To: Design
Subject: Kick-off, disposable 50 ml reagent reservoir

Laboratories that fill microplates by hand need an open trough from which every tip of a multichannel pipette draws the same liquid at once. They use it once and throw it away. We want our own: a cheap product, at 2,000,000 a year.

**Use**
- It stands on the bench by itself, within 160 x 80 mm.
- It holds 50 ml, with guide marks at 25 and 50 ml, true within 5%. The user must see the level through the wall.
- Full, it must not spill at a tilt of 3° in any direction.
- What is left is poured off in one narrow stream, with either hand.
- A gloved hand picks it up full, pinching with up to 3 N a side, without creasing it.
- Contents are water, buffers and dilute alcohol, at 4 to 40 °C. Nothing may leach from glue or ink.

**Pipette**
- It takes 12 tips in a row at the 9 mm pitch of a 96-well plate. Tips are 1 mm across at the end and 6 mm across 30 mm higher up.
- The shortest tips stand 35 mm clear of the pipette's body, and must reach the lowest point.
- With 1 ml left, the liquid must still be 2 mm deep under all 12 tips on a level bench.
- The row may press on the floor with 2 N in total.

**Supply**
- Empty mass is 12 g at most, since all of it becomes waste.
- They ship nested in hundreds. A stack must lie along a 1200 mm pallet, may be stood on end, and must give up one piece at a time. Packers will not sort pieces by direction.

**Making**
Our shop makes plastic packaging. Its tools have no moving parts and tolerate only a slight catch on release. There is no labour for joining or printing single pieces.

---

**What the tips and the last millilitre ask for**

Twelve tips at 9 mm span 99 mm between outer centres, or 100 mm over their ends. That fixes the length of the lowest part of the trough. Fifty millilitres over about 105 mm of length needs a section of some 475 mm². The weight of the liquid is small, 0.05 kg x 9.81 = 0.5 N. The harder loads come from fingers, from tips and from a stack stood on end.

The floor decides how much reagent is wasted. A flat floor 20 mm wide and 103 mm long needs about 4 ml to stand 2 mm deep. A plain V with 16° slopes still needs 1.4 ml. Both miss the 1 ml target. So I let two 16° slopes lead into a narrow channel along the centre. Its flanks stand 30° from upright and its bottom is rounded to 1.5 mm on the tool side. Inside the wall, 2 mm of depth has a section of about 5 mm², and over 102 mm that is 0.5 ml.

For the trough I choose a mouth 28 mm wide inside and a depth of 30 mm. A trough with a mean width of 15 mm would have to be some 37 mm deep to hold 50 ml with the same freeboard, and the shortest tips would no longer reach the bottom.

The end walls are a compromise. With 10° of lean, a 103 mm channel would need a mouth nearly 114 mm long. At 3° the mouth is 107 mm on the tool. I can't go much steeper, because of the nesting below.

**One sheet that stands up**

The channel is the lowest and narrowest part, so a trough standing on its own floor would rock. I hang the trough from a rim and bring the same wall down outside as a skirt, ending in a flat flange of 141 x 66 mm. The channel's underside then hangs 3.7 mm above the bench.

Injection moulding would give sharper detail. But the shell has about 24,000 mm² of surface, and at a 1 mm wall in polystyrene it would weigh some 25 g, twice the limit. Thermoforming from the roll gives a far thinner wall, and at two million a year it pays for a multi-cavity tool.

The sheet is clear rigid PVC. It suits water, buffers and dilute alcohol, and softens near 75 °C, well over the 40 °C asked. Polystyrene sheet is clear too, but it is brittle, and this shell has to spring off its tool.

The gauge is 0.75 mm. The flange outline is about 9,090 mm², so each shell weighs 9,090 x 0.75 x 0.0014 g/mm³ = 9.5 g. A 1 mm sheet would give 12.7 g and miss the limit. Spread over the formed surface, 0.75 mm becomes a mean wall of 0.28 mm, a draw of 2.7 to 1. The sheet thins most at the ends of the channel, where I expect 0.12 mm from vacuum alone. A plug therefore pushes the hot sheet into the trough before the vacuum draws it down.

A flat wall of 0.28 mm is limp under a thumb. Each long side is therefore stepped into three tiers by two ledges 2.4 mm wide, which act as ribs across the grip. Four conical columns, leaning 12°, carry the corners of the rim.

**Stopping a stack from wedging**

Leaning walls let one shell drop into the next, but only wall contact would stop it. At the 3° trough ends that happens at a pitch of 0.28 / sin 3° = 5.4 mm, with the shells wedged. Any outline that draws straight off a tool has the same fault, since it also slides over its twin. Stops that change places when a shell is turned round would work, but then packers would have to alternate the shells.

So I accept a small undercut. Each long wall gets two pockets, 26.5 mm either side of the middle, so the pattern is the same either way round. Each has a level sill that lands on the rim of the shell below. The pocket has to close beneath the rim, because a pocket cut up through it would remove the very place where the next sill lands.

The pitch is 33.98 - 23.7 = 10.3 mm. At that pitch the 3° walls still have 10.3 x sin 3° - 0.28 = 0.26 mm of gap at the mean wall. At 1° they would touch before the sills did. The long walls have 0.44 mm of side play, against 1.9 mm of sill over the rim, measured to the rim's outer face. The rounded edges leave only about 0.2 mm of that flat on flat, so a shell pushed to one side rests partly on the roundings.

The pocket is 2.3 mm deep, and 7.5 mm wide at the wall. Its back stands nearly upright for 3.5 mm before the ramp begins, which keeps the overhanging ramp short. The undercut is about 1.8 mm. The underside is open, so the skirt can spring outward over the tool, at an estimated strain of about 1%. That is close to what PVC recovers from.

**Marks and pouring**

With no printing, the marks are shapes in the sheet: level bars 16 mm long in one trough wall, each with an upright leader from the rim to guide the eye. The 50 ml level lies at 28.5 mm above the bench: a section of about 470 mm² x 105 mm, plus about 0.9 ml in the channel. The 25 ml level lies at 18.9 mm.

A spout at each corner serves either hand. A tapered groove climbs at 25° from the trough's corner and runs out at rim level, just short of the edge of a small projecting lip. Because it ends at rim level, it takes nothing from the freeboard.

**From roll to bag**

The tool is a raised aluminium form with the trough sunk into it. The order is:

1. Heat the sheet, push it in with the plug and draw it down by vacuum.
2. Let it cool on the tool, then blow it off with air.
3. Trim at the edge of the flange.
4. Blow off chips, and check samples for leaks, rocking and fill level.
5. Nest in hundreds and bag.

The bag and carton are bought. The shell needs no assembly.

**Check against the brief**

- Footprint: met, 141 x 66 mm within 160 x 80 mm.
- Holding 50 ml: met, with 5.5 mm of wall above the level.
- Twelve tips: met. The channel leaves 1.3 mm beyond the outer tips at 1 mm above its bottom, and about 0.3 mm at the very bottom, where its ends are rounded. At the rim, 6 mm tips clear the end walls by 0.7 mm.
- Tip reach: met, 30 mm from rim to lowest point, against 35 mm of tip.
- Last millilitre: met on a level bench, since 2 mm of depth takes 0.5 ml. A 1° slope along the trough takes 0.9 mm off one end.
- Marks within 5%: to be tested with weighed water. The bars are about 2.4 mm tall over their rounded edges and must be read at their middle. Half a bar is about 12% at 25 ml and 7% at 50 ml, so before release the bars must have one edge set at the level.
- Spilling: met at 3°. The level is 5.5 mm under the rim, and the farthest spout, 61 mm from the centre, sees it rise 3.2 mm. From about 5° lengthwise it spills, which is the price of a long open trough.
- Pinch of 3 N: to be tested. Lifting 0.58 N at a friction of 0.3, on walls that lean 4° and narrow upward, needs 0.29 / (0.3 - tan 4°) = 1.3 N a side. I estimate 2.5 mm of give at 3 N, and creasing from about 6 N.
- Tips pressing with 2 N: to be tested. Shared by twelve tips, it should flex the floor by a few tenths of a millimetre. All of it on one tip at a thin channel end would dent the shell. A row held askew can do that, so the wall needed there must be worked out.
- Mass: met, 9.5 g of 12 g.
- Stack length: met, 34 + 99 x 10.28 = 1,052 mm of 1,200 mm.
- No sorting by direction: met, since the four sills land on the rim either way round.
- Stack on end: to be tested. The lowest shell carries 99 x 0.093 = 9.2 N on its rim, under the four sills of the next.
- Lifting off singly: to be tested. The walls don't wedge at the mean 0.28 mm, but 3° walls over 0.54 mm thick would, and the sheet thins least near the rim. Cut samples must show the wall there; if it is thicker, the pitch must grow. Suction and static remain.
- Contents and temperature: met for those listed. Ketones and chlorinated or aromatic solvents attack PVC. There is no glue or ink.
- Visible level: met by clear sheet.
- Clean pouring with either hand: not met from a full trough, otherwise to be tested. A full trough pours from about 5°, but the flange lies under the lip until about 17° and catches the first liquid. The lip must reach farther, and the flange corners be cut back.
- Release from a tool without moving parts: to be tested. Besides the pockets, the fill bars catch by about 0.3 mm. White marks at the sills of the first shells would show overstrain.
- Wall at the channel ends: to be measured on cut samples, as the plug's gain is only an estimate.
- Cost: not costed.

design.py (build123d, millimetres) builds the pieces and their assembly, and ends with product, the parts list, where each made piece names the folder of its shop programs. Its other words: bodies: what moves as one, the first standing still; order: each copy with the way it comes from, and how far; yearly: how many are made in a year; spec: the ratings, loads, sizes and flows of such a product; fills: oil, gas, sand, potting or vacuum in a vessel, not drawn.

FILE: design.py
"""Disposable 50 ml reagent reservoir: one shell, vacuum formed from clear rigid PVC."""
from functools import cache
from math import radians, tan

from build123d import *


# Sizes are those of the underside, which lies on the tool; the wall stands on top of them.
SHEET = 0.75  # gauge on the roll
WALL = 0.28  # the mean throughout; a plug evens the draw, which alone would leave 0.12 at the channel's ends
EDGE_R = SHEET  # least radius on the tool
HEIGHT = 33.7
FLANGE_L, FLANGE_W, FLANGE_R, FOOT_R = 141, 66, 16, 1.2
LAND_H, LAND_DRAFT = 2, 5  # the tool's land under the flange, whose edge is the trim line

# Skirt: two tiered long walls, two end panels, four columns with a pouring lip each
RIM_L, RIM_W = 116, 38.5
SIDE_DRAFT, END_DRAFT = 4, 9
LEDGE_Z, LEDGE_W, LEDGE_FALL, LEDGE_R = (21.7, 8.7), 2.4, 0.4, 1.6
COLUMN_X, COLUMN_Y, COLUMN_R, COLUMN_DRAFT = 52.5, 14, 7.8, 12
SIDE_BLEND, END_BLEND = 1.3, 3
LIP_R, LIP_OUT, LIP_DRAFT = 4, 1, 3

# Trough: its channel takes a row of 12 tips at the 9 mm pitch of a 96-well plate, 99 between the outer centres
TROUGH_L, TROUGH_W, TROUGH_D = 107, 28.5, 30
TROUGH_SIDE_DRAFT = 9
TROUGH_END_DRAFT = 3  # steep, so that the outer tips pass down the end walls
CORNER_R, FLOOR_R, FLOOR_Z, FLOOR_RISE = 3.5, 3, 6.3, 3
CHANNEL_L, CHANNEL_BLEND = 103, 1.3
CHANNEL_R, CHANNEL_FLANK, CHANNEL_VEE = 1.5, 30, 7.5  # section of the channel
SPOUT_REACH, SPOUT_SLOPE, SPOUT_L, SPOUT_BLEND = 7.6, 25, 17, 3
SPOUT_R, SPOUT_FLANK, SPOUT_VEE = 3, 30, 12

# Stacking pockets, two a side: their level sills land on the rim of the shell below, either way round.
# A ramp closes each under the rim: this small undercut springs the open skirt out as the shell leaves the tool.
POCKET_X, POCKET_Z, POCKET_W, POCKET_H, POCKET_D, SILL_W = 26.5, 23.7, 7.5, 8, 2.3, 3
BACK_H, BACK_DRAFT, BACK_R, POCKET_CORNER = 3.5, 1.5, 2, 1.2  # an upright back keeps the overhang short

# Fill marks for 25 and 50 ml on the far wall: place along it, and level of the liquid at the middle of the bar
MARKS = ((-19, 18.9), (24.5, 28.5))
BAR_L, BAR_R, BAR_D = 16, 0.9, 0.5
LEADER_R, LEADER_D, LEADER_GAP = 1.4, 0.8, 1.5

HANGING = (Align.CENTER, Align.CENTER, Align.MAX)


def run(rise, angle):
    return rise * tan(radians(angle))


def both_sides(half):
    """A symmetric outline from its right half."""
    return half + [(-u, v) for u, v in reversed(half) if u]


def creases(part, low=0, high=HEIGHT):
    """The edges between two heights at which faces meet at an angle."""
    beside = {}
    for face in part.faces():
        for edge in face.edges():
            beside.setdefault(edge, []).append(face)
    return ShapeList(e for e, f in beside.items() if low + 0.01 < (e @ 0.5).Z < high - 0.01
                     and f[0].normal_at(e @ 0.5).get_angle(f[-1].normal_at(e @ 0.5)) > 1)


def corners():
    """The top of each column, with x pointing diagonally outward."""
    return [Location((sx * COLUMN_X, sy * COLUMN_Y, HEIGHT), (0, 0, 45 + 90 * k))
            for k, (sx, sy) in enumerate(((1, 1), (-1, 1), (-1, -1), (1, -1)))]


def vee(plane, radius, flank, depth):
    """A V section whose round bottom lies on the plane's origin."""
    with BuildSketch() as section:
        Polygon(*both_sides([(0, 0), (run(depth, flank), depth)]), align=None)
        fillet(section.vertices().sort_by(Axis.Y)[0], radius)
    return plane * Pos(0, -section.sketch.bounding_box().min.Y) * section.sketch


def skirt():
    """The outer body on its land, still solid."""
    y, z = RIM_W / 2, HEIGHT
    tiers, radii = [(y, z)], [0, *[LEDGE_R, EDGE_R] * len(LEDGE_Z), 0]
    for ledge in LEDGE_Z:
        y, z = y + run(z - ledge, SIDE_DRAFT) + LEDGE_W, ledge - LEDGE_FALL
        tiers += [(y - LEDGE_W, ledge), (y, z)]
    tiers.append((y + run(z, SIDE_DRAFT), 0))
    with BuildPart() as body:
        with BuildSketch(Plane.YZ):
            with BuildLine():
                FilletPolyline(both_sides(tiers), radius=radii + radii[::-1], close=True)
            make_face()
        extrude(amount=COLUMN_X, both=True)
        with BuildSketch(Plane.XZ):
            Polygon(*both_sides([(RIM_L / 2 + run(HEIGHT, END_DRAFT), 0), (RIM_L / 2, HEIGHT)]), align=None)
        extrude(amount=COLUMN_Y, both=True)
        with Locations(*corners()):
            Cone(COLUMN_R + run(HEIGHT, COLUMN_DRAFT), COLUMN_R, HEIGHT, rotation=(0, 0, 180), align=HANGING)
        fillet(creases(body.part).filter_by_position(Axis.Y, -COLUMN_Y, COLUMN_Y), END_BLEND)
        fillet(creases(body.part), SIDE_BLEND)
        with Locations(*corners()), Locations((COLUMN_R + LIP_OUT - LIP_R, 0)):
            Cone(LIP_R + run(HEIGHT / 2, LIP_DRAFT), LIP_R, HEIGHT / 2, rotation=(0, 0, 180), align=HANGING)
        fillet(creases(body.part), LIP_R)
        with BuildSketch():
            RectangleRounded(FLANGE_L, FLANGE_W, FLANGE_R)
        extrude(amount=-LAND_H, taper=-LAND_DRAFT)
        fillet(body.faces().filter_by(Plane.XY).sort_by(Axis.Z)[1].inner_wires()[0].edges(), FOOT_R)
    return body.part


def end_walls(length, z):
    """The trough's outline from the side, of that length at height z."""
    with BuildSketch(Plane.XZ) as outline:
        Polygon(*both_sides([(length / 2 + run(h - z, TROUGH_END_DRAFT), h) for h in (0, HEIGHT)]), align=None)
    return outline.sketch


def trough():
    """The room for the liquid: leaning walls, a V floor and the channel along it."""
    bottom, shoulder = HEIGHT - TROUGH_D, FLOOR_Z + FLOOR_RISE
    with BuildPart() as channel:
        extrude(vee(Plane.YZ.shift_origin((0, 0, bottom)), CHANNEL_R, CHANNEL_FLANK, CHANNEL_VEE), TROUGH_L / 2, both=True)
        extrude(end_walls(CHANNEL_L, bottom), TROUGH_W, both=True, mode=Mode.INTERSECT)
        fillet(creases(channel.part, high=shoulder), CHANNEL_BLEND)
    with BuildPart() as room:
        with BuildSketch(Plane.YZ) as section:
            floor = TROUGH_W / 2 - run(HEIGHT - shoulder, TROUGH_SIDE_DRAFT)
            Polygon(*both_sides([(0, FLOOR_Z), (floor, shoulder), (TROUGH_W / 2, HEIGHT)]), align=None)
            fillet(section.vertices().sort_by(Axis.Y)[0], 2 * FLOOR_R)
        extrude(amount=TROUGH_L / 2, both=True)
        extrude(end_walls(TROUGH_L, HEIGHT), TROUGH_W, both=True, mode=Mode.INTERSECT)
        fillet(creases(room.part, low=shoulder), CORNER_R)
        fillet(creases(room.part), FLOOR_R)
        add(channel.part)
        fillet(creases(room.part), CHANNEL_BLEND)
    return room.part


def pocket():
    """A recess in a long wall at y = 0: a level sill, an upright back and a ramp. It starts outside the wall."""
    out, knee = POCKET_D / 5, POCKET_D - run(BACK_H, SIDE_DRAFT - BACK_DRAFT)
    top = POCKET_H + (POCKET_H - BACK_H) * out / knee
    with BuildPart() as recess:
        with BuildSketch(Plane.YZ) as side:
            Polygon(*[(y, run(y, SIDE_DRAFT)) for y in (-out, POCKET_D)], (knee, BACK_H), (-out, top), align=None)
            fillet(side.vertices().sort_by(Axis.Y)[2], BACK_R)
        extrude(amount=POCKET_W, both=True)
        with BuildSketch():
            Polygon(*both_sides([(POCKET_W - SILL_W / 2, -POCKET_D), (0, POCKET_D * POCKET_W / (POCKET_W - SILL_W))]), align=None)
        extrude(amount=top + out, both=True, mode=Mode.INTERSECT)
        fillet(creases(recess.part, out).filter_by_position(Axis.Y, 0, POCKET_D), POCKET_CORNER)
        fillet(creases(recess.part, 0, out).filter_by_position(Axis.Y, 0, POCKET_D), EDGE_R)
    return recess.part


def on_wall(x, y, z, draft):
    """The place at height z on a wall that leans toward -y from y at the rim."""
    return Location((x, y - run(HEIGHT - z, draft), z), (-draft, 0, 0))


def groove(length, radius, depth):
    """A round groove with round ends, that deep in a wall at y = 0, rising from z = 0."""
    with BuildPart() as rod:
        with BuildSketch(Plane.YZ):
            with Locations((0, length / 2)):
                SlotOverall(length, 2 * radius, rotation=90)
            split(bisect_by=Plane.YZ, keep=Keep.BOTTOM)
        revolve(axis=Axis.Z)
    return Pos(0, depth - radius) * rod.part


@cache
def form():
    """The shape that the hot sheet is drawn over."""
    with BuildPart() as body:
        add(skirt())
        add(trough(), mode=Mode.SUBTRACT)
        for corner in corners():
            tip = Plane(corner * Pos(SPOUT_REACH, 0) * Rot(0, -SPOUT_SLOPE, 0) * Plane.YZ.location)
            extrude(vee(tip.offset(1), SPOUT_R, SPOUT_FLANK, SPOUT_VEE), -SPOUT_L, mode=Mode.SUBTRACT)
        fillet(creases(body.part), SPOUT_BLEND)
        places = [Rot(0, 0, turn) * on_wall(x, -RIM_W / 2, POCKET_Z, SIDE_DRAFT) for turn in (0, 180) for x in (-POCKET_X, POCKET_X)]
        add([place * pocket() for place in places], mode=Mode.SUBTRACT)
        for x, level in MARKS:
            place = on_wall(x, TROUGH_W / 2, level, TROUGH_SIDE_DRAFT)
            add(place * Pos(-BAR_L / 2, 0) * Rot(0, 90, 0) * groove(BAR_L, BAR_R, BAR_D), mode=Mode.SUBTRACT)
            add(place * Pos(0, 0, LEADER_GAP) * groove(TROUGH_D, LEADER_R, LEADER_D), mode=Mode.SUBTRACT)
        fillet(creases(body.part), EDGE_R)
        fillet(body.faces().sort_by(Axis.Z)[-1].edges(), EDGE_R)
    return body.part


def make_reservoir():
    """One wall thickness over the form, out to the edge of the flange."""
    with BuildPart() as shell:
        add(Solid.thicken(Shell(form().faces().filter_by_position(Axis.Z, -0.01, HEIGHT + 0.01)), WALL))
    return shell.part


if __name__ == "__main__":
    reservoir = make_reservoir()
    assembly = Compound(children=[
        Location((0, 0, 0), (0, 0, 90)) * reservoir,  # Reservoir-1
    ])

GRIP = [RIM_W / 2 + LEDGE_W + run(HEIGHT / 2, SIDE_DRAFT), 0, HEIGHT / 2]  # middle tier of a long wall
CHANNEL = [0, 0, HEIGHT - TROUGH_D + WALL]


def act(name, mate, by, curve, at=GRIP, source="worked"):
    """What a hand does: newtons against millimetres, or against degrees of tilt in pouring."""
    return {"act": name, "mate": mate, "from": 0, "to": curve[-1][0], "grip": "Reservoir-1", "at": at,
            "by": by, "curve": curve, "source": source}


product = {
    "name": "Disposable reagent reservoir, 50 ml",
    "yearly": 2000000,
    "pieces": {"Reservoir": {"folder": "reservoir", "material": "PVC", "finish": "clear"}},
    "bodies": {"shell": ["Reservoir-1"]},
    "order": [{"put": ["Reservoir-1"]}],
    "fills": [{"in": "Reservoir-1", "of": "water", "litres": 0.05}],
    "spec": {
        "size": [FLANGE_W, FLANGE_L, HEIGHT + WALL],
        "grams": 9.5,  # as sold, without the user's liquid
        "mates": [["Reservoir-1", "pitch 9"]],
        "wetted": ["Reservoir-1"],
        "meets": ["water", "ethanol"],
        "range_c": [4, 40],
        "loads": [
            {"on": "Reservoir-1", "newtons": 2, "way": [0, 0, -1], "at": CHANNEL},  # 12 tips on the floor, as one point
            {"on": "Reservoir-1", "newtons": 3, "way": [-1, 0, 0], "at": GRIP},  # one finger of a two-sided pinch
        ],
        "acts": [
            act("lift off the stack", "nested reservoir", ["suction", "static"], [[0, 0], [0.5, 1.5], [3, 0.5], [10, 0.15], [35, 0.09]],
                source="estimate: 1 to 3 N is usual"),
            act("set down", "bench", ["weight of the shell"], [[0, -0.09], [34.5, -0.09], [35, 0]]),
            act("slide into line", "bench", ["friction of the flange"], [[0, 0], [0.5, 0.23], [2, 0.2], [20, 0.2]]),  # full, friction 0.4
            # the hand moves the pipette, and the reservoir stands still
            act("dip the tips", "12-channel pipette tips", ["flex of the floor"], [[0, 0], [TROUGH_D, 0], [TROUGH_D + 0.3, 2]], CHANNEL),
            act("carry full", "bench", ["weight of 50 ml"], [[0, 0], [0.5, 0.58], [50, 0.58]]),
            act("pour off", "waste beaker", ["weight of the liquid left"],
                [[0, 0.58], [5, 0.58], [10, 0.45], [20, 0.25], [30, 0.17], [60, 0.1], [90, 0.09]]),
            act("lift", "bench", ["weight of the shell"], [[0, 0], [0.5, 0.09], [50, 0.09]]),
        ],
    },
}
